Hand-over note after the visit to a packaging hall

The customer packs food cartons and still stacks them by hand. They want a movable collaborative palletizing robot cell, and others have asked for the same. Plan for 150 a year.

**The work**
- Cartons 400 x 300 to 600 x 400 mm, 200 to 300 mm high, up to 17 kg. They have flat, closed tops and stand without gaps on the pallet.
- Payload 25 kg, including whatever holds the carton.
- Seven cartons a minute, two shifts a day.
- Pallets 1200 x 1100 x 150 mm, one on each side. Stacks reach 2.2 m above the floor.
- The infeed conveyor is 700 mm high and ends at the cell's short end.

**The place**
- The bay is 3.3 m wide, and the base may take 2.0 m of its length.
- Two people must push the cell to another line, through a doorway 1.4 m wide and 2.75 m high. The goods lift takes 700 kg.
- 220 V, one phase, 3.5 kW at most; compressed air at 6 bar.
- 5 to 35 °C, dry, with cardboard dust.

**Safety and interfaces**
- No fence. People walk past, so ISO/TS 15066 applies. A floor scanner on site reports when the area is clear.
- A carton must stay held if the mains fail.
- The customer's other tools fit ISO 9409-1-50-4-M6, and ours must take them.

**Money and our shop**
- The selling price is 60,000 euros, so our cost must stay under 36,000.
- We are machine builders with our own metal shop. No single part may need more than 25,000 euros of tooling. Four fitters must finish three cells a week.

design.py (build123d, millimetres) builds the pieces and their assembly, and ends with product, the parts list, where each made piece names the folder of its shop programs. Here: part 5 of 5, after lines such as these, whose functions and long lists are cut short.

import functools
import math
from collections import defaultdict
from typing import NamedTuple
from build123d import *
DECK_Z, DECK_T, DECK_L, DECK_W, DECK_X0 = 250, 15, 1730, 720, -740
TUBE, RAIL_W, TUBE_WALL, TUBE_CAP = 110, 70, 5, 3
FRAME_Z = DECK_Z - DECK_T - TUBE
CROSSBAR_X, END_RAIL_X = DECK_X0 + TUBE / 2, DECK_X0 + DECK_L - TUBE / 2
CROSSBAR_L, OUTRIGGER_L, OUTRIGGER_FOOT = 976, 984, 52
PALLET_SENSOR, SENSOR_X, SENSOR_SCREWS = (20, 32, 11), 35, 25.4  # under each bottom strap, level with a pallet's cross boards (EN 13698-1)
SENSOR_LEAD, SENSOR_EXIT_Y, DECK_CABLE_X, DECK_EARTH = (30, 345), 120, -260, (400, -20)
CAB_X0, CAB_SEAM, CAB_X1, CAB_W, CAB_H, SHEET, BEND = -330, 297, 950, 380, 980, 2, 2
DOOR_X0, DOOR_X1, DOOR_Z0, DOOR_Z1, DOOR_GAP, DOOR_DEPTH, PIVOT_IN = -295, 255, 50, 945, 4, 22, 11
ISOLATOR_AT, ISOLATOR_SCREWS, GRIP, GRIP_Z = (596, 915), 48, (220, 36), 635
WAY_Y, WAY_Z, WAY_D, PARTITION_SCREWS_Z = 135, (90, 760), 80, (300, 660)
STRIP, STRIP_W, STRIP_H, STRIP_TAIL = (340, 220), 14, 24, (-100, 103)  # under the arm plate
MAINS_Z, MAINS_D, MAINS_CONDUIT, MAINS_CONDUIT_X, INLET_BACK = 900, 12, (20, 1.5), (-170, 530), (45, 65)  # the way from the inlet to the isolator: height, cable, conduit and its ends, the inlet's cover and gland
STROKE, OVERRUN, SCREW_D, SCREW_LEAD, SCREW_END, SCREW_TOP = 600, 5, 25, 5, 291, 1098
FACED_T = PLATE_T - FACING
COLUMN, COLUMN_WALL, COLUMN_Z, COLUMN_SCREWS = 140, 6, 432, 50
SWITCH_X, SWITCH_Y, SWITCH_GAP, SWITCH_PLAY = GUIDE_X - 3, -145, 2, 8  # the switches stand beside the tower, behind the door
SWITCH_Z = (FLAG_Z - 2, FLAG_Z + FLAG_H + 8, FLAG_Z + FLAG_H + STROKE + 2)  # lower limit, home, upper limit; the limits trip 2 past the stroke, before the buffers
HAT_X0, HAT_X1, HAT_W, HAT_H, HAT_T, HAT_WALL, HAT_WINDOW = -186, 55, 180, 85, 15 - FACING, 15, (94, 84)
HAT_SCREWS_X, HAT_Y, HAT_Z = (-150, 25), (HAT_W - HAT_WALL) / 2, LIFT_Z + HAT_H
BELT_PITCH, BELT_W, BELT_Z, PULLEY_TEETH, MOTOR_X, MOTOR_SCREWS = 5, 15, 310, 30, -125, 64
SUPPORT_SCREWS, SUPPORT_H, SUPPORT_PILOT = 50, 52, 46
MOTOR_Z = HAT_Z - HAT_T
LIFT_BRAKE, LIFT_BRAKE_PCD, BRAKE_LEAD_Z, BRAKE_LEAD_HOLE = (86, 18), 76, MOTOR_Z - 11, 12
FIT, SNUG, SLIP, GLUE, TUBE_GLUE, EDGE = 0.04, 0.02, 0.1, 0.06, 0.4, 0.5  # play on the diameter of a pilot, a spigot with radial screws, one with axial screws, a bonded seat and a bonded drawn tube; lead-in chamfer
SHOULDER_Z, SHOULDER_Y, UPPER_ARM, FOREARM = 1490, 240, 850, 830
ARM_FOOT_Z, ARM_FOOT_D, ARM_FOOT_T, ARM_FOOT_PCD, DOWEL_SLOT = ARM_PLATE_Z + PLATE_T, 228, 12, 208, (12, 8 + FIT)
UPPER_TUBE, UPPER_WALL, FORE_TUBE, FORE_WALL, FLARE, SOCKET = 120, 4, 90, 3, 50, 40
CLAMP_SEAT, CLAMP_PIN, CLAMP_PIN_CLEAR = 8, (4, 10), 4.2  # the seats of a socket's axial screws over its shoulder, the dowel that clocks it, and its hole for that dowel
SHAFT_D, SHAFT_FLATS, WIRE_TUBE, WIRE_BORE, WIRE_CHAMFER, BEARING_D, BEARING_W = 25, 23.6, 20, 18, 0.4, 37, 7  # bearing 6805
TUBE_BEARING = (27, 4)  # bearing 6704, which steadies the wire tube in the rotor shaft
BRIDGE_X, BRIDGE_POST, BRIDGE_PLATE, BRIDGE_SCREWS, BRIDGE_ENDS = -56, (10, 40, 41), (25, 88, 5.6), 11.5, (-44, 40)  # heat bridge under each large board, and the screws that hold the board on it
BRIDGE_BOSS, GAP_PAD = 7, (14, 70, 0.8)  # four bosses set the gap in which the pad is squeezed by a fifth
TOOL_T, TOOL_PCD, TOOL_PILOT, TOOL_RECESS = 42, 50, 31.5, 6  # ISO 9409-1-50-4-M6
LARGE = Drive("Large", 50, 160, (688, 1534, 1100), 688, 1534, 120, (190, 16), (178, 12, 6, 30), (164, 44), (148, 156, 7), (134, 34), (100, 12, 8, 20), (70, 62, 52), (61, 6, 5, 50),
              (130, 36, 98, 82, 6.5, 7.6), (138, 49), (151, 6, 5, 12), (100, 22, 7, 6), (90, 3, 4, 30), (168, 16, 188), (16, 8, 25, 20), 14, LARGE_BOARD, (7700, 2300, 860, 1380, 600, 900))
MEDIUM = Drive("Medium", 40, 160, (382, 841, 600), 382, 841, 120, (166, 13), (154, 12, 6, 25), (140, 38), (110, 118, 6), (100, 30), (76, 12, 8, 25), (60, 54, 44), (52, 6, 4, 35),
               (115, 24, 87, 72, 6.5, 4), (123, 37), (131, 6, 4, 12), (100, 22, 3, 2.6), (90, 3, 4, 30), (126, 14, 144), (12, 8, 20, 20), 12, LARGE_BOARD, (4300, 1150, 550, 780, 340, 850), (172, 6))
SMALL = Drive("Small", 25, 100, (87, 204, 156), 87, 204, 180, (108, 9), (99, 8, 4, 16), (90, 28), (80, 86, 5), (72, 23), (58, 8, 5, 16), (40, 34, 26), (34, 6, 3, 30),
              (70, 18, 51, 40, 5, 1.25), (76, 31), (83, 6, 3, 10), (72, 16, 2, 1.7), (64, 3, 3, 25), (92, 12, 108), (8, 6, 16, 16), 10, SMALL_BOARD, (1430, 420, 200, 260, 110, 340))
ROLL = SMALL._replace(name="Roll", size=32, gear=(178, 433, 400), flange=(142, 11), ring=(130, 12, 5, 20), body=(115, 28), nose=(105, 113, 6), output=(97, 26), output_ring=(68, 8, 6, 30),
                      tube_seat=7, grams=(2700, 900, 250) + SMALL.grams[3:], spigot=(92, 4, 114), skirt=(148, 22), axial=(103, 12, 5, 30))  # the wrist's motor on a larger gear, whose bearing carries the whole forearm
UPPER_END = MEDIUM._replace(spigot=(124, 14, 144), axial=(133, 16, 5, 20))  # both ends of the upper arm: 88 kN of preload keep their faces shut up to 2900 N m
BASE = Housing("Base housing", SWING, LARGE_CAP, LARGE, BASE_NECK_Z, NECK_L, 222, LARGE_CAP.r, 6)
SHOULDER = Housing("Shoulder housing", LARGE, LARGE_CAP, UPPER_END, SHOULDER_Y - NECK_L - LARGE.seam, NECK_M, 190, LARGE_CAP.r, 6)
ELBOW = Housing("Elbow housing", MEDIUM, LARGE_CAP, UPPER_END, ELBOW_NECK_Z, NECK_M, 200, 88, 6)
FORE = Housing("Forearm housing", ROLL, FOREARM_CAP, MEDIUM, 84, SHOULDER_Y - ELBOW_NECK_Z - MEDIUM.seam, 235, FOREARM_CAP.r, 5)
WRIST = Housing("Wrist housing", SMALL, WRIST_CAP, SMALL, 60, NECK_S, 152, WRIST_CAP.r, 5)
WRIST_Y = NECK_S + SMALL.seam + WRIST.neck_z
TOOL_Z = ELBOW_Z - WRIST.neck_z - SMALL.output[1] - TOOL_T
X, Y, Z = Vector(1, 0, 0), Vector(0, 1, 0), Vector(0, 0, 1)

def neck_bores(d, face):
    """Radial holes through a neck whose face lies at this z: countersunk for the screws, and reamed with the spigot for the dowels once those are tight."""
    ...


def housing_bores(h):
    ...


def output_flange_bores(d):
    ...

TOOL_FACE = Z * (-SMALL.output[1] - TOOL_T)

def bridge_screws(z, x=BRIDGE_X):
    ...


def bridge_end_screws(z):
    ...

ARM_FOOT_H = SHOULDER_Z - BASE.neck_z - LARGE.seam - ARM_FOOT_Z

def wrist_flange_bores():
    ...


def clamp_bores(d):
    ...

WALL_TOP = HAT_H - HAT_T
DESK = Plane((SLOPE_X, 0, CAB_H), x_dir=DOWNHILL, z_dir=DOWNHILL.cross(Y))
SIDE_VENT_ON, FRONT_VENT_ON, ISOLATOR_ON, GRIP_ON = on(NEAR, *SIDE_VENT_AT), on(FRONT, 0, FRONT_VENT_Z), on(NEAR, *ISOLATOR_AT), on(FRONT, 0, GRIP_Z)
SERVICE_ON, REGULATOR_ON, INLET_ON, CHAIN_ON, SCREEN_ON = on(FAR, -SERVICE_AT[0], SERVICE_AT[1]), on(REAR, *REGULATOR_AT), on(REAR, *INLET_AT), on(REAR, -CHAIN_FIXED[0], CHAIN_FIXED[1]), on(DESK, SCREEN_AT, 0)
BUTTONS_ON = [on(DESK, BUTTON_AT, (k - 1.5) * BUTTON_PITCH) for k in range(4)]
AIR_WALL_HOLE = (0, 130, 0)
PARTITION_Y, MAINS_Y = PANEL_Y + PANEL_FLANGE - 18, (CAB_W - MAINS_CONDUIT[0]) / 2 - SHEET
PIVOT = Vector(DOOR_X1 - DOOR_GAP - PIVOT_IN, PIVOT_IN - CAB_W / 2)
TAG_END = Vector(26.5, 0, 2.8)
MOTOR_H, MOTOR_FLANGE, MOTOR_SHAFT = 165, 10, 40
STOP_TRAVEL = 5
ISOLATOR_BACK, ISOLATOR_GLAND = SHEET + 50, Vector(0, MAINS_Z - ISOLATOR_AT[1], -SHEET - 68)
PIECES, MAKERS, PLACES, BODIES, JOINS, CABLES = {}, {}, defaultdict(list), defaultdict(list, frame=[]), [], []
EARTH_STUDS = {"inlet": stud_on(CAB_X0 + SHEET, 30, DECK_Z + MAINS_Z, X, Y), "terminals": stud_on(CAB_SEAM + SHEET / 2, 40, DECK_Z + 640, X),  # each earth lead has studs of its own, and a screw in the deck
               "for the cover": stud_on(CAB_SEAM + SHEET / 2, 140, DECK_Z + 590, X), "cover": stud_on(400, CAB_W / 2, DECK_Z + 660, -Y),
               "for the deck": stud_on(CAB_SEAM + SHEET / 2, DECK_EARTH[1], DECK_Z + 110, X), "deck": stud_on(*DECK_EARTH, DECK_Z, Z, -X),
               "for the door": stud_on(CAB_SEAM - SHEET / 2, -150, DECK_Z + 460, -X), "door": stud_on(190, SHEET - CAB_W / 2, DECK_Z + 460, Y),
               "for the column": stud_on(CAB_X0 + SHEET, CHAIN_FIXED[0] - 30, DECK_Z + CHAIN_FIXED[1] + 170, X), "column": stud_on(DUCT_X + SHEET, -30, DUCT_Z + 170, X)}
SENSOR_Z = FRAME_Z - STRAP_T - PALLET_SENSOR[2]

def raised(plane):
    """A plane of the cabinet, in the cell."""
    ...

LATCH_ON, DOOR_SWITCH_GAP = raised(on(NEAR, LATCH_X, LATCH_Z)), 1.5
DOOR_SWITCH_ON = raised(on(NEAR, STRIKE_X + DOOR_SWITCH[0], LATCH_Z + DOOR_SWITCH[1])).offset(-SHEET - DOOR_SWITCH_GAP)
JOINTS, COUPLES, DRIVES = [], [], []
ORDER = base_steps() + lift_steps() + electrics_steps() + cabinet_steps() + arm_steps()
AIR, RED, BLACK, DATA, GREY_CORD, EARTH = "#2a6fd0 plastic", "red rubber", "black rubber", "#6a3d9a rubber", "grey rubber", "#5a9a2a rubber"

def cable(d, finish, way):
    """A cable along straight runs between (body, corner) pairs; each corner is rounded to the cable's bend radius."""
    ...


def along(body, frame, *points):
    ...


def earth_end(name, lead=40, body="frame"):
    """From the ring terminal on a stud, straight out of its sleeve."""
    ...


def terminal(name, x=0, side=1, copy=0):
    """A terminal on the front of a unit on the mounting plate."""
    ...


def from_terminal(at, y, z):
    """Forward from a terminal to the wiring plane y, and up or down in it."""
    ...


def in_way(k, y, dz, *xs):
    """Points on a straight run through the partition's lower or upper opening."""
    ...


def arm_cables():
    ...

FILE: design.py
def cabinet_cables():
    planes = iter(range(24, 1000, 7))

    def link(d, finish, a, b):
        y = 24 + next(planes) % 90
        turn = [(a.X, y, b.Z)] if min(abs(a.X - b.X), abs(a.Z - b.Z)) > 7 * d else []
        cable(d, finish, along("frame", Plane.XY, a, (a.X, y, a.Z), *turn, (b.X, y, b.Z), b))

    def lead(d, finish, source, y, frame, *points):
        """From a terminal to something on the cabinet's walls; its points run from there inward."""
        end = along("frame", frame, *points)[::-1]
        bend = end[0][1]
        cable(d, finish, from_terminal(source, y, bend.Z) + along("frame", Plane.XY, *([(bend.X, y, bend.Z)] if abs(bend.Y - y) > 1 else [])) + end)

    isolator, inlet, z = raised(ISOLATOR_ON), raised(INLET_ON), DECK_Z + MAINS_Z
    conduit = along("frame", Plane.XY, (MAINS_CONDUIT_X[0] - 32, MAINS_Y, z), (ISOLATOR_AT[0], MAINS_Y, z))
    cable(MAINS_D, "#d9772a rubber", along("frame", inlet, Z * -INLET_BACK[1], Z * (-INLET_BACK[1] - 26)) + conduit + along("frame", isolator, ISOLATOR_GLAND))  # sheathed, 2 x 4 mm2
    for finish, x in (("#7a4a21 rubber", -1), ("#2a5ac0 rubber", 1)):  # live and neutral, 4 mm2
        link(4.5, finish, isolator.from_local_coords((18 * x, 16, -ISOLATOR_BACK)), terminal("Circuit breaker", 9 * x))
        link(4.5, finish, terminal("Circuit breaker", 9 * x, -1), terminal("Mains filter", 36 + 6 * x))
        link(4.5, finish, terminal("Mains filter", 6 * x - 36), terminal("Arm power supply", 100 + 8 * x))
    cable(4.5, EARTH, along("frame", inlet, (27, 0, -SHEET - 1 - TAG_END.Z)) + earth_end("inlet")[:1])
    tail = earth_end("terminals", 70)
    cable(4.5, EARTH, from_terminal(terminal("Terminal row", 42, -1), tail[1][1].Y, tail[1][1].Z) + tail[::-1])
    cable(4.5, EARTH, earth_end("for the cover", 90) + earth_end("cover", 150)[::-1])
    cable(4.5, EARTH, earth_end("for the deck", EARTH_STUDS["for the deck"].origin.Z - DECK_Z - TAG_END.X - TAG_END.Z - 1) + earth_end("deck")[:1])
    cable(4.5, EARTH, earth_end("for the door", 110) + earth_end("door", 110, "door")[::-1])
    link(7, RED, terminal("Arm power supply", -110), terminal("Arm breaker"))  # 48 V, 16 mm2
    link(7, RED, terminal("Arm breaker", side=-1), terminal("Contactor", 14, -1))
    link(7, RED, terminal("Contactor", 14), terminal("Contactor", -14, copy=1))
    link(7, RED, terminal("Contactor", -14, -1, 1), terminal("Terminal row", -10))
    link(7, RED, terminal("Arm power supply", -125), terminal("Line fuses"))
    link(7, BLACK, terminal("Arm power supply", -90), terminal("Terminal row", -20, -1))
    for finish, x in ((RED, -30), (BLACK, -20)):
        link(4, finish, terminal("Brake chopper", x), terminal("Terminal row", x + 30, -1))
    link(8, BLACK, terminal("Mains filter"), terminal("Control breaker", side=-1))
    link(8, BLACK, terminal("Control breaker"), terminal("Control supply", side=-1))
    link(8, BLACK, terminal("Mains filter", -18), terminal("Lift drive", 16))
    for a, b in ((terminal("Control supply", 20), terminal("Motion controller", 100)), (terminal("Control supply", 8), terminal("Safety relay", 6, -1)), (terminal("Safety relay", -6, -1), terminal("Lift drive", 6)),
                 (terminal("Safety relay", 0, -1), terminal("Motion controller", 70)), (terminal("Safety relay", 6), terminal("Contactor", -4)), (terminal("Safety relay", -6), terminal("Contactor", 4, copy=1)),
                 (terminal("Line fuses", 5, -1), terminal("Terminal row", 24, -1)), (terminal("Line fuses", -5, -1), terminal("Safety relay", -18, -1)), (terminal("Safety relay", -18), terminal("Terminal row", 30)),
                 (terminal("Motion controller", -100), terminal("Terminal row", 33, -1)),
                 (terminal("Motion controller", -85), terminal("Lift drive", -3)), (terminal("Motion controller", -70), terminal("Air valve"))):
        link(5, GREY_CORD, a, b)
    link(7, RED, terminal("Terminal row", 2), terminal("Line fuses", 6))
    for x, other in ((-45, terminal("Control supply", 20, -1)), (-15, terminal("Safety relay", 18)), (15, terminal("Terminal row", 40)), (45, terminal("Lift drive", 21))):
        link(5, GREY_CORD, terminal("Safety controller", x), other)
    lead(5, GREY_CORD, terminal("Control supply", -8), 70, raised(SCREEN_ON), (0, 70, -42), (0, 70, -90))
    lead(5, DATA, terminal("Motion controller", -55), 50, raised(SCREEN_ON), (20, 50, -42), (20, 50, -90))
    lead(4, GREY_CORD, terminal("Control supply", -20, -1), 56, raised(FRONT_VENT_ON), (56, 52, -38), (56, 52, -80))
    for k, plane in enumerate(BUTTONS_ON):
        source = terminal("Motion controller", 10 * k - 40) if k < 2 else terminal("Safety relay", 12 * (3 - k))
        lead(4, GREY_CORD if k < 2 else "yellow rubber", source, (20, 28, 35, 105)[k], raised(plane), (0, 0, -45), (0, 0, -66 - 3 * k))
    for k, (d, finish) in enumerate(((8, "#d9772a rubber"), (6, "#3a8a4a rubber"))):  # the lift motor's power and brake; its encoder
        x, y, z = MOTOR_X - 10 + 20 * k, WAY_Y + 12 + 12 * k, MOTOR_Z + MOTOR_H - 25
        cable(d, finish, from_terminal(terminal("Lift drive", -10 - 8 * k), y, DECK_Z + WAY_Z[0]) + in_way(0, y, 0, x) + along("frame", Plane.XY, (x, y, z), (x, 52, z)))
    y, z = WAY_Y - 12, DECK_Z + WAY_Z[0] + 12
    run = [(CAB_SEAM - 20, y, z), (CAB_SEAM - 60, WAY_Y + 8, z + 24), (0, WAY_Y + 8, z + 24), (0, WAY_Y - 22, BRAKE_LEAD_Z), (0, LIFT_BRAKE[0] / 2, BRAKE_LEAD_Z)]
    cable(5, GREY_CORD, from_terminal(terminal("Safety relay", 15, -1), y, z) + along("frame", Plane.XY, *run))  # the screw's brake and its pulses
    for k, z in enumerate(SWITCH_Z):
        y, way = WAY_Y - 24 + 8 * k, DECK_Z + WAY_Z[k // 2] - 10 + 8 * k
        run = along("frame", Plane.XY, (CAB_SEAM - 10, y, way), (CAB_SEAM - 10, SWITCH_Y, z), (SWITCH_X + 46, SWITCH_Y, z))
        cable(4, BLACK, from_terminal(terminal("Motion controller", 10 * k), y, way) + run)
    for side in (-1, 1):
        y, z, frame_z = WAY_Y + 20 + 3 * side, DECK_Z + WAY_Z[0] - 20, FRAME_Z + TUBE / 2
        x, hole_y, low = CROSSBAR_X + SENSOR_LEAD[0], side * SENSOR_LEAD[1], SENSOR_Z + PALLET_SENSOR[2] / 2
        run = [(DECK_CABLE_X, y, z), (DECK_CABLE_X, 3 * side, z), (DECK_CABLE_X, 3 * side, frame_z), (CROSSBAR_X + 150, side * SENSOR_EXIT_Y, frame_z), (x, side * SENSOR_EXIT_Y, frame_z),
               (x, hole_y, frame_z), (x, hole_y, low), (x, side * (CROSSBAR_L - PALLET_SENSOR[1]) / 2, low)]
        cable(4, BLACK, from_terminal(terminal("Motion controller", 45 + 5 * side), y, z) + along("frame", Plane.XY, *run))
    back, y, z = DOOR_SWITCH_ON.origin + Y * 46, WAY_Y + 29, DECK_Z + WAY_Z[0] - 10
    cable(4, "yellow rubber", from_terminal(terminal("Safety relay", 3, -1), y, z) + along("frame", Plane.XY, (back.X, y, z), (back.X, back.Y + 30, z), back + Y * 30, back))
    y, z = WAY_Y + 28, DECK_Z + WAY_Z[1] + 10
    cable(4, "yellow rubber", from_terminal(terminal("Safety relay", -3), y, z) + along("frame", Plane.XY, (STRIP_TAIL[0], y, z), (*STRIP_TAIL, z + 120), (*STRIP_TAIL, DECK_Z + CAB_H - 8)))
    x, y, _ = AIR_WALL_HOLE
    outside = along("frame", raised(REGULATOR_ON), (x, y, -60), (x, y, 30), (80, y, 30), (80, -8, 30), (43, -8, 30))
    y, z = WAY_Y + 18, DECK_Z + WAY_Z[1] - 22
    cable(8, AIR, from_terminal(terminal("Air valve", -15), y, z) + along("frame", Plane.XY, (CAB_X0 + 100, y, z), (CAB_X0 + 60, 0, z)) + outside)


arm_cables()
cabinet_cables()

# ---------------------------------------------------------------- tolerances of the faces that locate
def bore_fit(at, d, position=0.05):
    return {"at": Vector(at), "d": d, "size": "H7", "position": position, "ra": 1.6}


def shaft_fit(at, d, position=0.05):
    return {**bore_fit(at, d, position), "size": "h7"}


def joint_hole_fits(bores):
    """The holes of a link joint: radial ones are held close enough to keep their draw."""
    return [{"at": b.at + b.along * (b.depth - 2 if b.sink else 3), "d": b.thread or b.d, "position": 0.05 if b.ream else 0.1} for b in bores if not b.spot and (b.d == CLAMP_PIN[0] or not b.ream)]


def housing_fits(h):
    pilot, neck = Z * 5, Vector(h.neck_x - 3, 0, h.neck_z)
    return {"datums": [X * (h.drive.flange[0] / 2 - 1), pilot], "features": [bore_fit(pilot, h.drive.body[0]), bore_fit(neck, h.neck.spigot[0], 0.1), *joint_hole_fits(housing_bores(h)["neck"])]}


def motor_housing_fits(d):
    pilot = Vector((d.can[0] - FIT) / 2, 0, d.body[1] - 1)
    return {"datums": [Vector(d.body[0] / 2 - 2, 0, d.body[1]), pilot],
            "features": [shaft_fit(pilot, d.can[0] - FIT), bore_fit(Z * (d.z_bearing + 3), BEARING_D), bore_fit(Z * (d.z_stack + 5), d.motor[0] + GLUE)]}


def rotor_shaft_fits(d):
    pilot, flat = Z * (d.z_input - 1), Vector(SHAFT_FLATS / 2, 0, d.z_brake + 5)
    return {"datums": [Vector(d.intake[0] / 2 - 1, 0, d.z_input), pilot],
            "features": [bore_fit(pilot, d.intake[0] + FIT), {"at": Vector(SHAFT_D / 2, 0, d.z_bearing + 3), "d": SHAFT_D, "size": [0, 0.011], "position": 0.05, "ra": 0.8},
                         shaft_fit(Z * (d.z_stack + 5), d.motor[3] - GLUE), bore_fit(Z * (d.z_steady + 2), TUBE_BEARING[0] + GLUE), *[{"at": Vector(side * flat.X, 0, flat.Z), "place": 0.02} for side in (-1, 1)]]}


def output_flange_fits(d, bores=()):
    pilot = Z * (0.8 - d.output[1])
    return {"datums": [Vector(d.output[0] / 2 - 1, 0, -d.output[1]), pilot],
            "features": [bore_fit(pilot, d.output[0] + FIT), shaft_fit(Z * (-d.seam - 3), d.spigot_d), bore_fit(Z * (d.z_seal + 2), d.nose[1]), bore_fit(Z * (-d.output[1] - 3), WIRE_TUBE - FIT + GLUE),
                         *joint_hole_fits(bores)]}


def link_end_fits(d, tube, fit, bores):
    """fit: the spigot or the bore that meets the joint."""
    return {"datums": [Vector(d.spigot[0] / 2 + 3, 0, 0 if fit["size"] == "h7" else -d.spigot_l), fit["at"]], "features": [fit, bore_fit(Z * (FLARE - 5), tube + TUBE_GLUE, 0.1), *joint_hole_fits(bores)]}


FOOT_NECK = Z * (ARM_FOOT_H - 3)
TOOL_FITS = [bore_fit(TOOL_FACE + Z * 3, TOOL_PILOT), bore_fit(TOOL_FACE + Vector(TOOL_PCD / 2, 0, 3), 6)]
TOLERANCES = {name: {"general": "ISO 2768-mK", **fits} for name, fits in {
    **{h.name: housing_fits(h) for h in (BASE, SHOULDER, ELBOW, FORE, WRIST)},
    **{d.name + " motor housing": motor_housing_fits(d) for d in (LARGE, MEDIUM, SMALL)},
    **{d.name + " rotor shaft": rotor_shaft_fits(d) for d in (LARGE, MEDIUM, SMALL)},
    **{d.name + " output flange": output_flange_fits(d, output_flange_bores(d)) for d in (LARGE, MEDIUM, ROLL, SMALL)},
    **{d.name + " wire tube": {"datums": [Z * d.z_steady], "features": [shaft_fit(Z * d.z_steady, WIRE_TUBE - FIT)]} for d in (LARGE, MEDIUM, SMALL)},
    "Upper arm flange": link_end_fits(UPPER_END, UPPER_TUBE, shaft_fit(Z * -3, UPPER_END.spigot_d), clamp_bores(UPPER_END)),
    "Wrist flange": link_end_fits(SMALL, FORE_TUBE, shaft_fit(Z * -3, SMALL.spigot_d), [b for b in wrist_flange_bores() if b.thread]),
    "Forearm collar": link_end_fits(ROLL, FORE_TUBE, bore_fit(Z * -3, ROLL.spigot[0]), clamp_bores(ROLL)),
    "Arm foot": {"datums": [X * (ARM_FOOT_D / 2 - 3), FOOT_NECK], "features": [bore_fit(FOOT_NECK, LARGE.spigot[0]), *joint_hole_fits(neck_bores(LARGE, ARM_FOOT_H))]},
    "Heat post": {"datums": [Vector()], "features": [{"at": Z * BRIDGE_POST[2], "place": 0.05}]},
    "Heat plate": {"datums": [X * BRIDGE_ENDS[0]], "features": [{"at": at, "place": 0.03} for at in (Vector(BRIDGE_ENDS[0], 0, BRIDGE_PLATE[2] - GAP_PAD[2]), *(p + X * 3 for p in bridge_screws(BRIDGE_PLATE[2]) + bridge_end_screws(BRIDGE_PLATE[2])))]},
    "Tool flange": {"datums": [TOOL_FACE + X * 40, TOOL_FACE + Z * 3], "features": TOOL_FITS + output_flange_fits(SMALL)["features"]},
    "Drive bracket": {"datums": [X * 30, Z * 7], "features": [bore_fit(Z * 7, SUPPORT_PILOT), {"at": Vector(30, 0, HAT_T), "place": 0.03}]},
    "Bracket wall": {"datums": [X * -60], "features": [{"at": Vector(-60, 0, WALL_TOP), "place": 0.03}]},
    "Lift base": {"datums": [X * -60], "features": [{"at": Vector(-60, 0, FACED_T), "place": 0.05}]},
    "Nut plate": {"datums": [Vector(50, 0, FACED_T)], "features": [{"at": X * 50, "place": 0.05}]}}.items()}
TOLERANCES["together"] = [["Arm foot", "Large output flange"], ["Base housing", "Large output flange"], ["Forearm housing", "Medium output flange"], ["Wrist housing", "Wrist flange"], ["Wrist housing", "Small output flange"]]


def copies(piece):
    shape = MAKERS[piece]()
    return [at * shape for at in PLACES[piece]]


if __name__ == "__main__":
    assembly = Compound(children=[
        *copies("Tube cap"),  # Tube cap
        *copies("Foot plate"),  # Foot plate
        *copies("Castor plate"),  # Castor plate
        *copies("Crossbar"),  # Crossbar
        *copies("Side rail"),  # Side rail
        *copies("Cross member"),  # Cross member
        *copies("End rail"),  # End rail
        *copies("Deck plate"),  # Deck plate
        *copies("Strap sleeve"),  # Strap sleeve
        *copies("Outrigger"),  # Outrigger
        *copies("Top strap"),  # Top strap
        *copies("Bottom strap"),  # Bottom strap
        *copies("Socket screw M10x130"),  # Socket screw M10x130
        *copies("Castor fork"),  # Castor fork
        *copies("Castor wheel"),  # Castor wheel
        *copies("Socket screw M8x12"),  # Socket screw M8x12
        *copies("Levelling foot pad"),  # Levelling foot pad
        *copies("Levelling foot stem"),  # Levelling foot stem
        *copies("Thin nut M20"),  # Thin nut M20
        *copies("Grommet 16x5"),  # Grommet 16x5
        *copies("Toothed washer"),  # Toothed washer
        *copies("Earth terminal"),  # Earth terminal
        *copies("Socket screw M6x12"),  # Socket screw M6x12
        *copies("Grommet 24x15"),  # Grommet 24x15
        *copies("Pallet sensor"),  # Pallet sensor
        *copies("Socket screw M3x16"),  # Socket screw M3x16
        *copies("Lift base"),  # Lift base
        *copies("Tower plate"),  # Tower plate
        *copies("Tower rib"),  # Tower rib
        *copies("Socket screw M8x25, thread lock"),  # Socket screw M8x25, thread lock
        *copies("Profile rail 25"),  # Profile rail 25
        *copies("Rail block 25"),  # Rail block 25
        *copies("Socket screw M6x30"),  # Socket screw M6x30
        *copies("Stop block"),  # Stop block
        *copies("Rubber buffer"),  # Rubber buffer
        *copies("Socket screw M6x30, thread lock"),  # Socket screw M6x30, thread lock
        *copies("Lift switch"),  # Lift switch
        *copies("Thin nut M12"),  # Thin nut M12
        *copies("Switch rail"),  # Switch rail
        *copies("Socket screw M6x16, thread lock"),  # Socket screw M6x16, thread lock
        *copies("Column"),  # Column
        *copies("Nut plate"),  # Nut plate
        *copies("Column cap"),  # Column cap
        *copies("Carriage plate"),  # Carriage plate
        *copies("Switch flag"),  # Switch flag
        *copies("Button screw M4x8, thread lock"),  # Button screw M4x8, thread lock
        *copies("Cable duct"),  # Cable duct
        *copies("Earth stud"),  # Earth stud
        *copies("Serrated nut M6"),  # Serrated nut M6
        *copies("Drag chain end"),  # Drag chain end
        *copies("Button screw M4x10"),  # Button screw M4x10
        *copies("Ball screw"),  # Ball screw
        *copies("Ball nut"),  # Ball nut
        *copies("Socket screw M6x20, thread lock"),  # Socket screw M6x20, thread lock
        *copies("Drive bracket"),  # Drive bracket
        *copies("Screw bearing rings"),  # Screw bearing rings
        *copies("Screw bearing housing"),  # Screw bearing housing
        *copies("Lift motor"),  # Lift motor
        *copies("Lift motor rotor"),  # Lift motor rotor
        *copies("Motor plate"),  # Motor plate
        *copies("Motor pulley"),  # Motor pulley
        *copies("Parallel key 6"),  # Parallel key 6
        *copies("Set screw M5x8, thread lock"),  # Set screw M5x8, thread lock
        *copies("Bearing lock nut"),  # Bearing lock nut
        *copies("Parallel key 5"),  # Parallel key 5
        *copies("Lift brake"),  # Lift brake
        *copies("Lift brake disc"),  # Lift brake disc
        *copies("Socket screw M4x25, thread lock"),  # Socket screw M4x25, thread lock
        *copies("Screw pulley"),  # Screw pulley
        *copies("Lift belt"),  # Lift belt
        *copies("Socket screw M6x25, thread lock"),  # Socket screw M6x25, thread lock
        *copies("Bracket wall"),  # Bracket wall
        *copies("Socket screw M8x100, thread lock"),  # Socket screw M8x100, thread lock
        *copies("Grommet 12x15"),  # Grommet 12x15
        *copies("Belt guard"),  # Belt guard
        *copies("Button screw M4x8"),  # Button screw M4x8
        *copies("Socket screw M12x35"),  # Socket screw M12x35
        *copies("Mounting plate"),  # Mounting plate
        *copies("Clinch nut M4"),  # Clinch nut M4
        *copies("Clinch nut M6"),  # Clinch nut M6
        *copies("Arm power supply"),  # Arm power supply
        *copies("Brake chopper"),  # Brake chopper
        *copies("Mains filter"),  # Mains filter
        *copies("Motion controller"),  # Motion controller
        *copies("Lift drive"),  # Lift drive
        *copies("Safety controller"),  # Safety controller
        *copies("Air valve"),  # Air valve
        *copies("DIN rail"),  # DIN rail
        *copies("Control supply"),  # Control supply
        *copies("Safety relay"),  # Safety relay
        *copies("Contactor"),  # Contactor
        *copies("Circuit breaker"),  # Circuit breaker
        *copies("Control breaker"),  # Control breaker
        *copies("Terminal row"),  # Terminal row
        *copies("Arm breaker"),  # Arm breaker
        *copies("Line fuses"),  # Line fuses
        *copies("Socket screw M6x16"),  # Socket screw M6x16
        *copies("Floor frame"),  # Floor frame
        *copies("Shroud"),  # Shroud
        *copies("Console"),  # Console
        *copies("Partition"),  # Partition
        *copies("Roof"),  # Roof
        *copies("Hinge lug"),  # Hinge lug
        *copies("Door strike"),  # Door strike
        *copies("Cable tray"),  # Cable tray
        *copies("Mains conduit"),  # Mains conduit
        *copies("Conduit bush"),  # Conduit bush
        *copies("Safety strip"),  # Safety strip
        *copies("Door switch"),  # Door switch
        *copies("Grommet 80x2"),  # Grommet 80x2
        *copies("Grommet 16x2"),  # Grommet 16x2
        *copies("Socket screw M6x10"),  # Socket screw M6x10
        *copies("Side vent"),  # Side vent
        *copies("Button screw M4x12"),  # Button screw M4x12
        *copies("Fan grille"),  # Fan grille
        *copies("Fan"),  # Fan
        *copies("Recessed grip"),  # Recessed grip
        *copies("Air regulator"),  # Air regulator
        *copies("Mains inlet"),  # Mains inlet
        *copies("Isolator contacts"),  # Isolator contacts
        *copies("Isolator plate"),  # Isolator plate
        *copies("Isolator knob"),  # Isolator knob
        *copies("Button screw M4x16"),  # Button screw M4x16
        *copies("Touchscreen"),  # Touchscreen
        *copies("Nut M4"),  # Nut M4
        *copies("Panel nut"),  # Panel nut
        *copies("Push button"),  # Push button
        *copies("Push button cap"),  # Push button cap
        *copies("Enabling button"),  # Enabling button
        *copies("Enabling button cap"),  # Enabling button cap
        *copies("Emergency stop"),  # Emergency stop
        *copies("Emergency stop head"),  # Emergency stop head
        *copies("Service cover"),  # Service cover
        *copies("Door"),  # Door
        *copies("Door latch"),  # Door latch
        *copies("Door latch handle"),  # Door latch handle
        *copies("Hinge washer"),  # Hinge washer
        *copies("Hinge pin, thread lock"),  # Hinge pin, thread lock
        *copies("Door latch cam"),  # Door latch cam
        *copies("Button screw M5x8, thread lock"),  # Button screw M5x8, thread lock
        *copies("Arm plate"),  # Arm plate
        *copies("Socket screw M10x25, thread lock"),  # Socket screw M10x25, thread lock
        *copies("Dowel 8x20"),  # Dowel 8x20
        *copies("Arm foot"),  # Arm foot
        *copies("Socket screw M10x30, thread lock"),  # Socket screw M10x30, thread lock
        *copies("Arm socket"),  # Arm socket
        *copies("Arm plug"),  # Arm plug
        *copies("Air union"),  # Air union
        *copies("Cable box"),  # Cable box
        *copies("Large reducer housing"),  # Large reducer housing
        *copies("Large reducer output"),  # Large reducer output
        *copies("Large reducer input"),  # Large reducer input
        *copies("Large rotor shaft"),  # Large rotor shaft
        *copies("Large motor housing"),  # Large motor housing
        *copies("Large motor rotor"),  # Large motor rotor
        *copies("Large motor stator"),  # Large motor stator
        *copies("Tube bearing inner ring"),  # Tube bearing inner ring
        *copies("Tube bearing outer ring"),  # Tube bearing outer ring
        *copies("Socket screw M5x50, thread lock"),  # Socket screw M5x50, thread lock
        *copies("Rotor bearing inner ring"),  # Rotor bearing inner ring
        *copies("Rotor bearing outer ring"),  # Rotor bearing outer ring
        *copies("Wave spring"),  # Wave spring
        *copies("Lead grommet"),  # Lead grommet
        *copies("Socket screw M5x12, thread lock"),  # Socket screw M5x12, thread lock
        *copies("Medium brake disc"),  # Medium brake disc
        *copies("Medium brake"),  # Medium brake
        *copies("Socket screw M4x30, thread lock"),  # Socket screw M4x30, thread lock
        *copies("Motor encoder ring"),  # Motor encoder ring
        *copies("Set screw M3x8, thread lock"),  # Set screw M3x8, thread lock
        *copies("Standoff 15"),  # Standoff 15
        *copies("Standoff 8"),  # Standoff 8
        *copies("Base housing"),  # Base housing
        *copies("Large output flange"),  # Large output flange
        *copies("Large wire tube"),  # Large wire tube
        *copies("Large output seal"),  # Large output seal
        *copies("Large tube liner"),  # Large tube liner
        *copies("Socket screw M8x20, thread lock"),  # Socket screw M8x20, thread lock
        *copies("Output encoder ring"),  # Output encoder ring
        *copies("Set screw M3x6, thread lock"),  # Set screw M3x6, thread lock
        *copies("Encoder reader"),  # Encoder reader
        *copies("Heat post"),  # Heat post
        *copies("Heat plate"),  # Heat plate
        *copies("Gap pad"),  # Gap pad
        *copies("Large drive board"),  # Large drive board
        *copies("Bus plug"),  # Bus plug
        *copies("Large motor plug"),  # Large motor plug
        *copies("Brake plug"),  # Brake plug
        *copies("Encoder plug"),  # Encoder plug
        *copies("Socket screw M3x6, thread lock"),  # Socket screw M3x6, thread lock
        *copies("Socket screw M4x55, thread lock"),  # Socket screw M4x55, thread lock
        *copies("Air swivel"),  # Air swivel
        *copies("Socket screw M3x8"),  # Socket screw M3x8
        *copies("Cable tie"),  # Cable tie
        *copies("Large cap gasket"),  # Large cap gasket
        *copies("Large cap"),  # Large cap
        *copies("Socket screw M4x16"),  # Socket screw M4x16
        *copies("Countersunk screw M8x25, thread lock"),  # Countersunk screw M8x25, thread lock
        *copies("Pull dowel 8x20"),  # Pull dowel 8x20
        *copies("Large brake disc"),  # Large brake disc
        *copies("Large brake"),  # Large brake
        *copies("Shoulder housing"),  # Shoulder housing
        *copies("Dowel 4x10"),  # Dowel 4x10
        *copies("Upper arm tube"),  # Upper arm tube
        *copies("Spring pin 6x10"),  # Spring pin 6x10
        *copies("Upper arm flange"),  # Upper arm flange
        *copies("Socket screw M5x20, thread lock"),  # Socket screw M5x20, thread lock
        *copies("Medium reducer housing"),  # Medium reducer housing
        *copies("Medium reducer output"),  # Medium reducer output
        *copies("Medium reducer input"),  # Medium reducer input
        *copies("Medium rotor shaft"),  # Medium rotor shaft
        *copies("Medium motor housing"),  # Medium motor housing
        *copies("Medium motor rotor"),  # Medium motor rotor
        *copies("Medium motor stator"),  # Medium motor stator
        *copies("Socket screw M4x35, thread lock"),  # Socket screw M4x35, thread lock
        *copies("Socket screw M4x12, thread lock"),  # Socket screw M4x12, thread lock
        *copies("Elbow housing"),  # Elbow housing
        *copies("Medium output flange"),  # Medium output flange
        *copies("Medium wire tube"),  # Medium wire tube
        *copies("Medium output seal"),  # Medium output seal
        *copies("Medium tube liner"),  # Medium tube liner
        *copies("Roll reducer housing"),  # Roll reducer housing
        *copies("Roll reducer output"),  # Roll reducer output
        *copies("Roll reducer input"),  # Roll reducer input
        *copies("Small rotor shaft"),  # Small rotor shaft
        *copies("Small motor housing"),  # Small motor housing
        *copies("Small motor rotor"),  # Small motor rotor
        *copies("Small motor stator"),  # Small motor stator
        *copies("Socket screw M3x30, thread lock"),  # Socket screw M3x30, thread lock
        *copies("Socket screw M3x10, thread lock"),  # Socket screw M3x10, thread lock
        *copies("Small brake disc"),  # Small brake disc
        *copies("Small brake"),  # Small brake
        *copies("Socket screw M3x25, thread lock"),  # Socket screw M3x25, thread lock
        *copies("Forearm housing"),  # Forearm housing
        *copies("Roll output flange"),  # Roll output flange
        *copies("Small wire tube"),  # Small wire tube
        *copies("Roll output seal"),  # Roll output seal
        *copies("Small tube liner"),  # Small tube liner
        *copies("Drive board"),  # Drive board
        *copies("Motor plug"),  # Motor plug
        *copies("Forearm cap gasket"),  # Forearm cap gasket
        *copies("Forearm cap"),  # Forearm cap
        *copies("Countersunk screw M8x20, thread lock"),  # Countersunk screw M8x20, thread lock
        *copies("Forearm tube"),  # Forearm tube
        *copies("Forearm collar"),  # Forearm collar
        *copies("Wrist flange"),  # Wrist flange
        *copies("Socket screw M5x30, thread lock"),  # Socket screw M5x30, thread lock
        *copies("Small reducer housing"),  # Small reducer housing
        *copies("Small reducer output"),  # Small reducer output
        *copies("Small reducer input"),  # Small reducer input
        *copies("Wrist housing"),  # Wrist housing
        *copies("Socket screw M4x16, thread lock"),  # Socket screw M4x16, thread lock
        *copies("Small output flange"),  # Small output flange
        *copies("Small output seal"),  # Small output seal
        *copies("Socket screw M5x16, thread lock"),  # Socket screw M5x16, thread lock
        *copies("Wrist cap gasket"),  # Wrist cap gasket
        *copies("Wrist cap"),  # Wrist cap
        *copies("Socket screw M3x12"),  # Socket screw M3x12
        *copies("Countersunk screw M6x16, thread lock"),  # Countersunk screw M6x16, thread lock
        *copies("Pull dowel 6x16"),  # Pull dowel 6x16
        *copies("Tool flange"),  # Tool flange
        *copies("Tool socket"),  # Tool socket
        *copies("Dowel 6x12"),  # Dowel 6x12
        *copies("Gripper body"),  # Gripper body
        *copies("Gripper gasket"),  # Gripper gasket
        *copies("Cup plate"),  # Cup plate
        *copies("Button screw M5x16, thread lock"),  # Button screw M5x16, thread lock
        *copies("Suction cup"),  # Suction cup
        *copies("Port plug"),  # Port plug
        *copies("Vacuum ejector"),  # Vacuum ejector
        *copies("Ejector O-ring"),  # Ejector O-ring
        *copies("Gripper stem"),  # Gripper stem
        *copies("Tool plug"),  # Tool plug
        *copies("Stem cable tie"),  # Stem cable tie
    ])

    # The cell weighs 600 kg, carries 25 kg with the gripper, and takes 3.5 kW at 220 V.
    product = {
        "name": "Collaborative palletizing robot cell",
        "yearly": 150,
        "pieces": PIECES,
        "bodies": BODIES,
        "joins": JOINS,
        "joints": [
            {"name": "lift", "type": "slide", "on": "frame", "moves": "column", "at": [0, 0, COLUMN_Z], "axis": Z, "range": [-OVERRUN, STROKE + OVERRUN]},
            {"name": "lift screw", "type": "hinge", "on": "frame", "moves": "lift screw", "at": [0, 0, HAT_Z], "axis": Z},
            {"name": "lift rotor", "type": "hinge", "on": "frame", "moves": "lift rotor", "at": [MOTOR_X, 0, HAT_Z], "axis": Z},
            *JOINTS,  # each arm axis has its whole range; poses in which the arm would meet the cabinet or itself are barred by the controller
            {"name": "door", "type": "hinge", "on": "frame", "moves": "door", "at": PIVOT + Z * (DECK_Z + DOOR_Z0), "axis": Z, "range": [0, 107], "after": {"latch": 90}, "holds_by": "hand"},
            {"name": "latch", "type": "hinge", "on": "door", "moves": "latch", "at": LATCH_ON.origin, "axis": Y, "range": [0, 90], "holds_by": ["Door latch-1", "Door latch handle-1"]},
            {"name": "isolator", "type": "hinge", "on": "frame", "moves": "isolator", "at": raised(ISOLATOR_ON).origin, "axis": -Y, "range": [0, 90], "holds_by": ["Isolator plate-1", "Isolator knob-1"]},
            {"name": "stop button", "type": "slide", "on": "frame", "moves": "stop button", "at": raised(BUTTONS_ON[3]).origin, "axis": -DESK.z_dir, "range": [0, STOP_TRAVEL], "holds_by": ["Emergency stop-1", "Emergency stop head-1"]},
        ],
        "stops": [{"joint": "lift", "at": -OVERRUN, "between": ["Stop block-2", "Rubber buffer-1"]}, {"joint": "lift", "at": STROKE + OVERRUN, "between": ["Stop block-2", "Rubber buffer-2"]},
                  {"joint": "door", "at": 0, "between": ["Door-1", "Door strike-1"]}],
        "couples": [{"follows": "lift screw", "drive": "lift", "ratio": -360 / SCREW_LEAD, "between": ["Ball screw-1", "Ball nut-1"], "unit": True},
                    {"follows": "lift rotor", "drive": "lift screw", "between": ["Motor pulley-1", "Screw pulley-1"], "belt": "Lift belt-1"}, *COUPLES],
        "drives": [{"joint": "lift", "by": ["Lift motor-1", "Lift motor rotor-1"], "rated": 2500, "peak": 7000, "speed": 80, "brake": True}, *DRIVES],
        "tools": [{"on": "Tool flange-1", "at": [-FOREARM, WRIST_Y, TOOL_Z], "payload_kg": 25}],
        # Rails
        #   220 V, 16 A   inlet > sheathed cable in its own conduit > isolator > breaker C20 > filter > arm supply, lift drive, and by breaker C6 the control supply; 4 mm2
        #   earth         inlet > its own stud on the cabinet; from studs of their own to the terminal row with the mounting plate, the deck, the door, the service cover and the column
        #   48 V, 32 A    arm supply, whose peaks the motion controller caps at 2500 W > breaker 32 A > two contactors in series > terminal row, with the brake chopper > red and black 4 mm2 through the drag chain, the plug at the arm's foot and the hollow joints, from board to board
        #   48 V, 3 A     three fuses > violet cable of six cores beside them, with CAN: logic and ejector, from the arm supply and always on; gate drivers, and brakes, from behind both contactors
        #                 and through the same two contacts of the safety relay, so that no brake can open unless its motor has power
        #   24 V, 10 A    control supply > motion controller, safety relay, lift brakes, touchscreen, fan
        #   12 V, 3.3 V   made on each drive board: from the gate line for its gate drivers, and from the logic line for its controller and encoders
        # Drivers and inputs
        #   arm motors, 6      three-phase bridge on the joint's board: 45 A lasting and 110 A peak over a heat bridge in base, shoulder and elbow (the shoulder takes 38 A to lift 800 N m), 8 and 25 A in the wrist
        #   arm brakes, 6      from the brake line, by a pulsed low-side switch with a flyback diode on the same board; grey lead to the brake plug
        #   arm encoders, 12   violet lead to the encoder plug: the motor's ring by SPI to the board's controller, the output's ring by an SPI of its own to the board's monitor. The two compare
        #                      position, speed and phase currents; either alone shuts the bridge off and closes the brake, and each reports by CAN to the safety controller
        #   boards, ejector    CAN from the motion controller; violet cable from plug to plug, and on through the tool socket to the ejector with the logic line
        #   lift motor         lift drive: orange cable for the windings and the brake, green cable for the encoder; the last 100 mm down are run at 20 mm/s
        #   lift screw         its brake and pulses by a grey cable to the safety relay, which stops the lift if screw and motor differ
        #   3 lift switches, 2 pallet sensors, 2 push buttons, air valve with its pressure switch: inputs and outputs of the motion controller
        #   safety controller  works out the arm's place, speed and force from both channels of each joint and from the lift drive, reads the site's scanner, and trips the safety relay past these limits: 1.5 m/s with a carton on;
        #                      250 mm/s and 110 N, and at head height 100 mm/s and 65 N (ISO/TS 15066), unless the scanner shows the cell clear; no link and no carton over the desk or in front of it
        #   emergency stop, door switch, safety controller: two channels each to the safety relay. The drives slow down for 0.4 s at most; then it drops both contactors,
        #                      the gate line, the brake line and the lift drive's torque, and all brakes close. The logic line and the air stay on
        #   safety strip       to an input of its own, which stops the lift going down, and lets it rise again
        #   enabling button    two channels to the safety relay; while it is held in its middle position the drives carry the arm, which is led by hand or jogged at 250 mm/s at most
        #   air, 6 bar         regulator > valve > blue tube 8 x 5.5 through the drag chain, the foot's union, the six joints with a rotary elbow in each, the tool flange's union and the stem > ejector.
        #                      Valve and ejector are open without current, so the carton stays on when the mains fail; the regulator's hand valve shuts the air off
        "cables": CABLES,
        "order": ORDER,
        "show": [{"move": {"shoulder": -55, "elbow": 10, "wrist pitch": 45}, "seconds": 1.2},
                 {"move": {"lift": 300, "shoulder": -15, "elbow": 5, "wrist pitch": 10}, "seconds": 1.2},
                 {"move": {"lift": STROKE, "base": 110, "shoulder": -25, "elbow": 10, "wrist pitch": 15, "flange": 70}, "seconds": 1.8},
                 {"move": {"shoulder": -45, "elbow": 0, "wrist pitch": 45}, "seconds": 0.9},
                 {"move": {"lift": 300, "base": 50, "shoulder": 0, "elbow": 0, "forearm roll": 40, "wrist pitch": 0, "flange": 0}, "seconds": 1.2},
                 {"move": {"lift": 0, "base": 0, "forearm roll": 0}, "seconds": 1.2}],
        "spec": {"size": [None, None, 2471], "grams": 600000, "volts": 220, "watts": 3500, "mates": [["Tool flange-1", "PCD 50"], ["Cup plate-1", "G1/8"]]},
        "tolerances": TOLERANCES,
    }
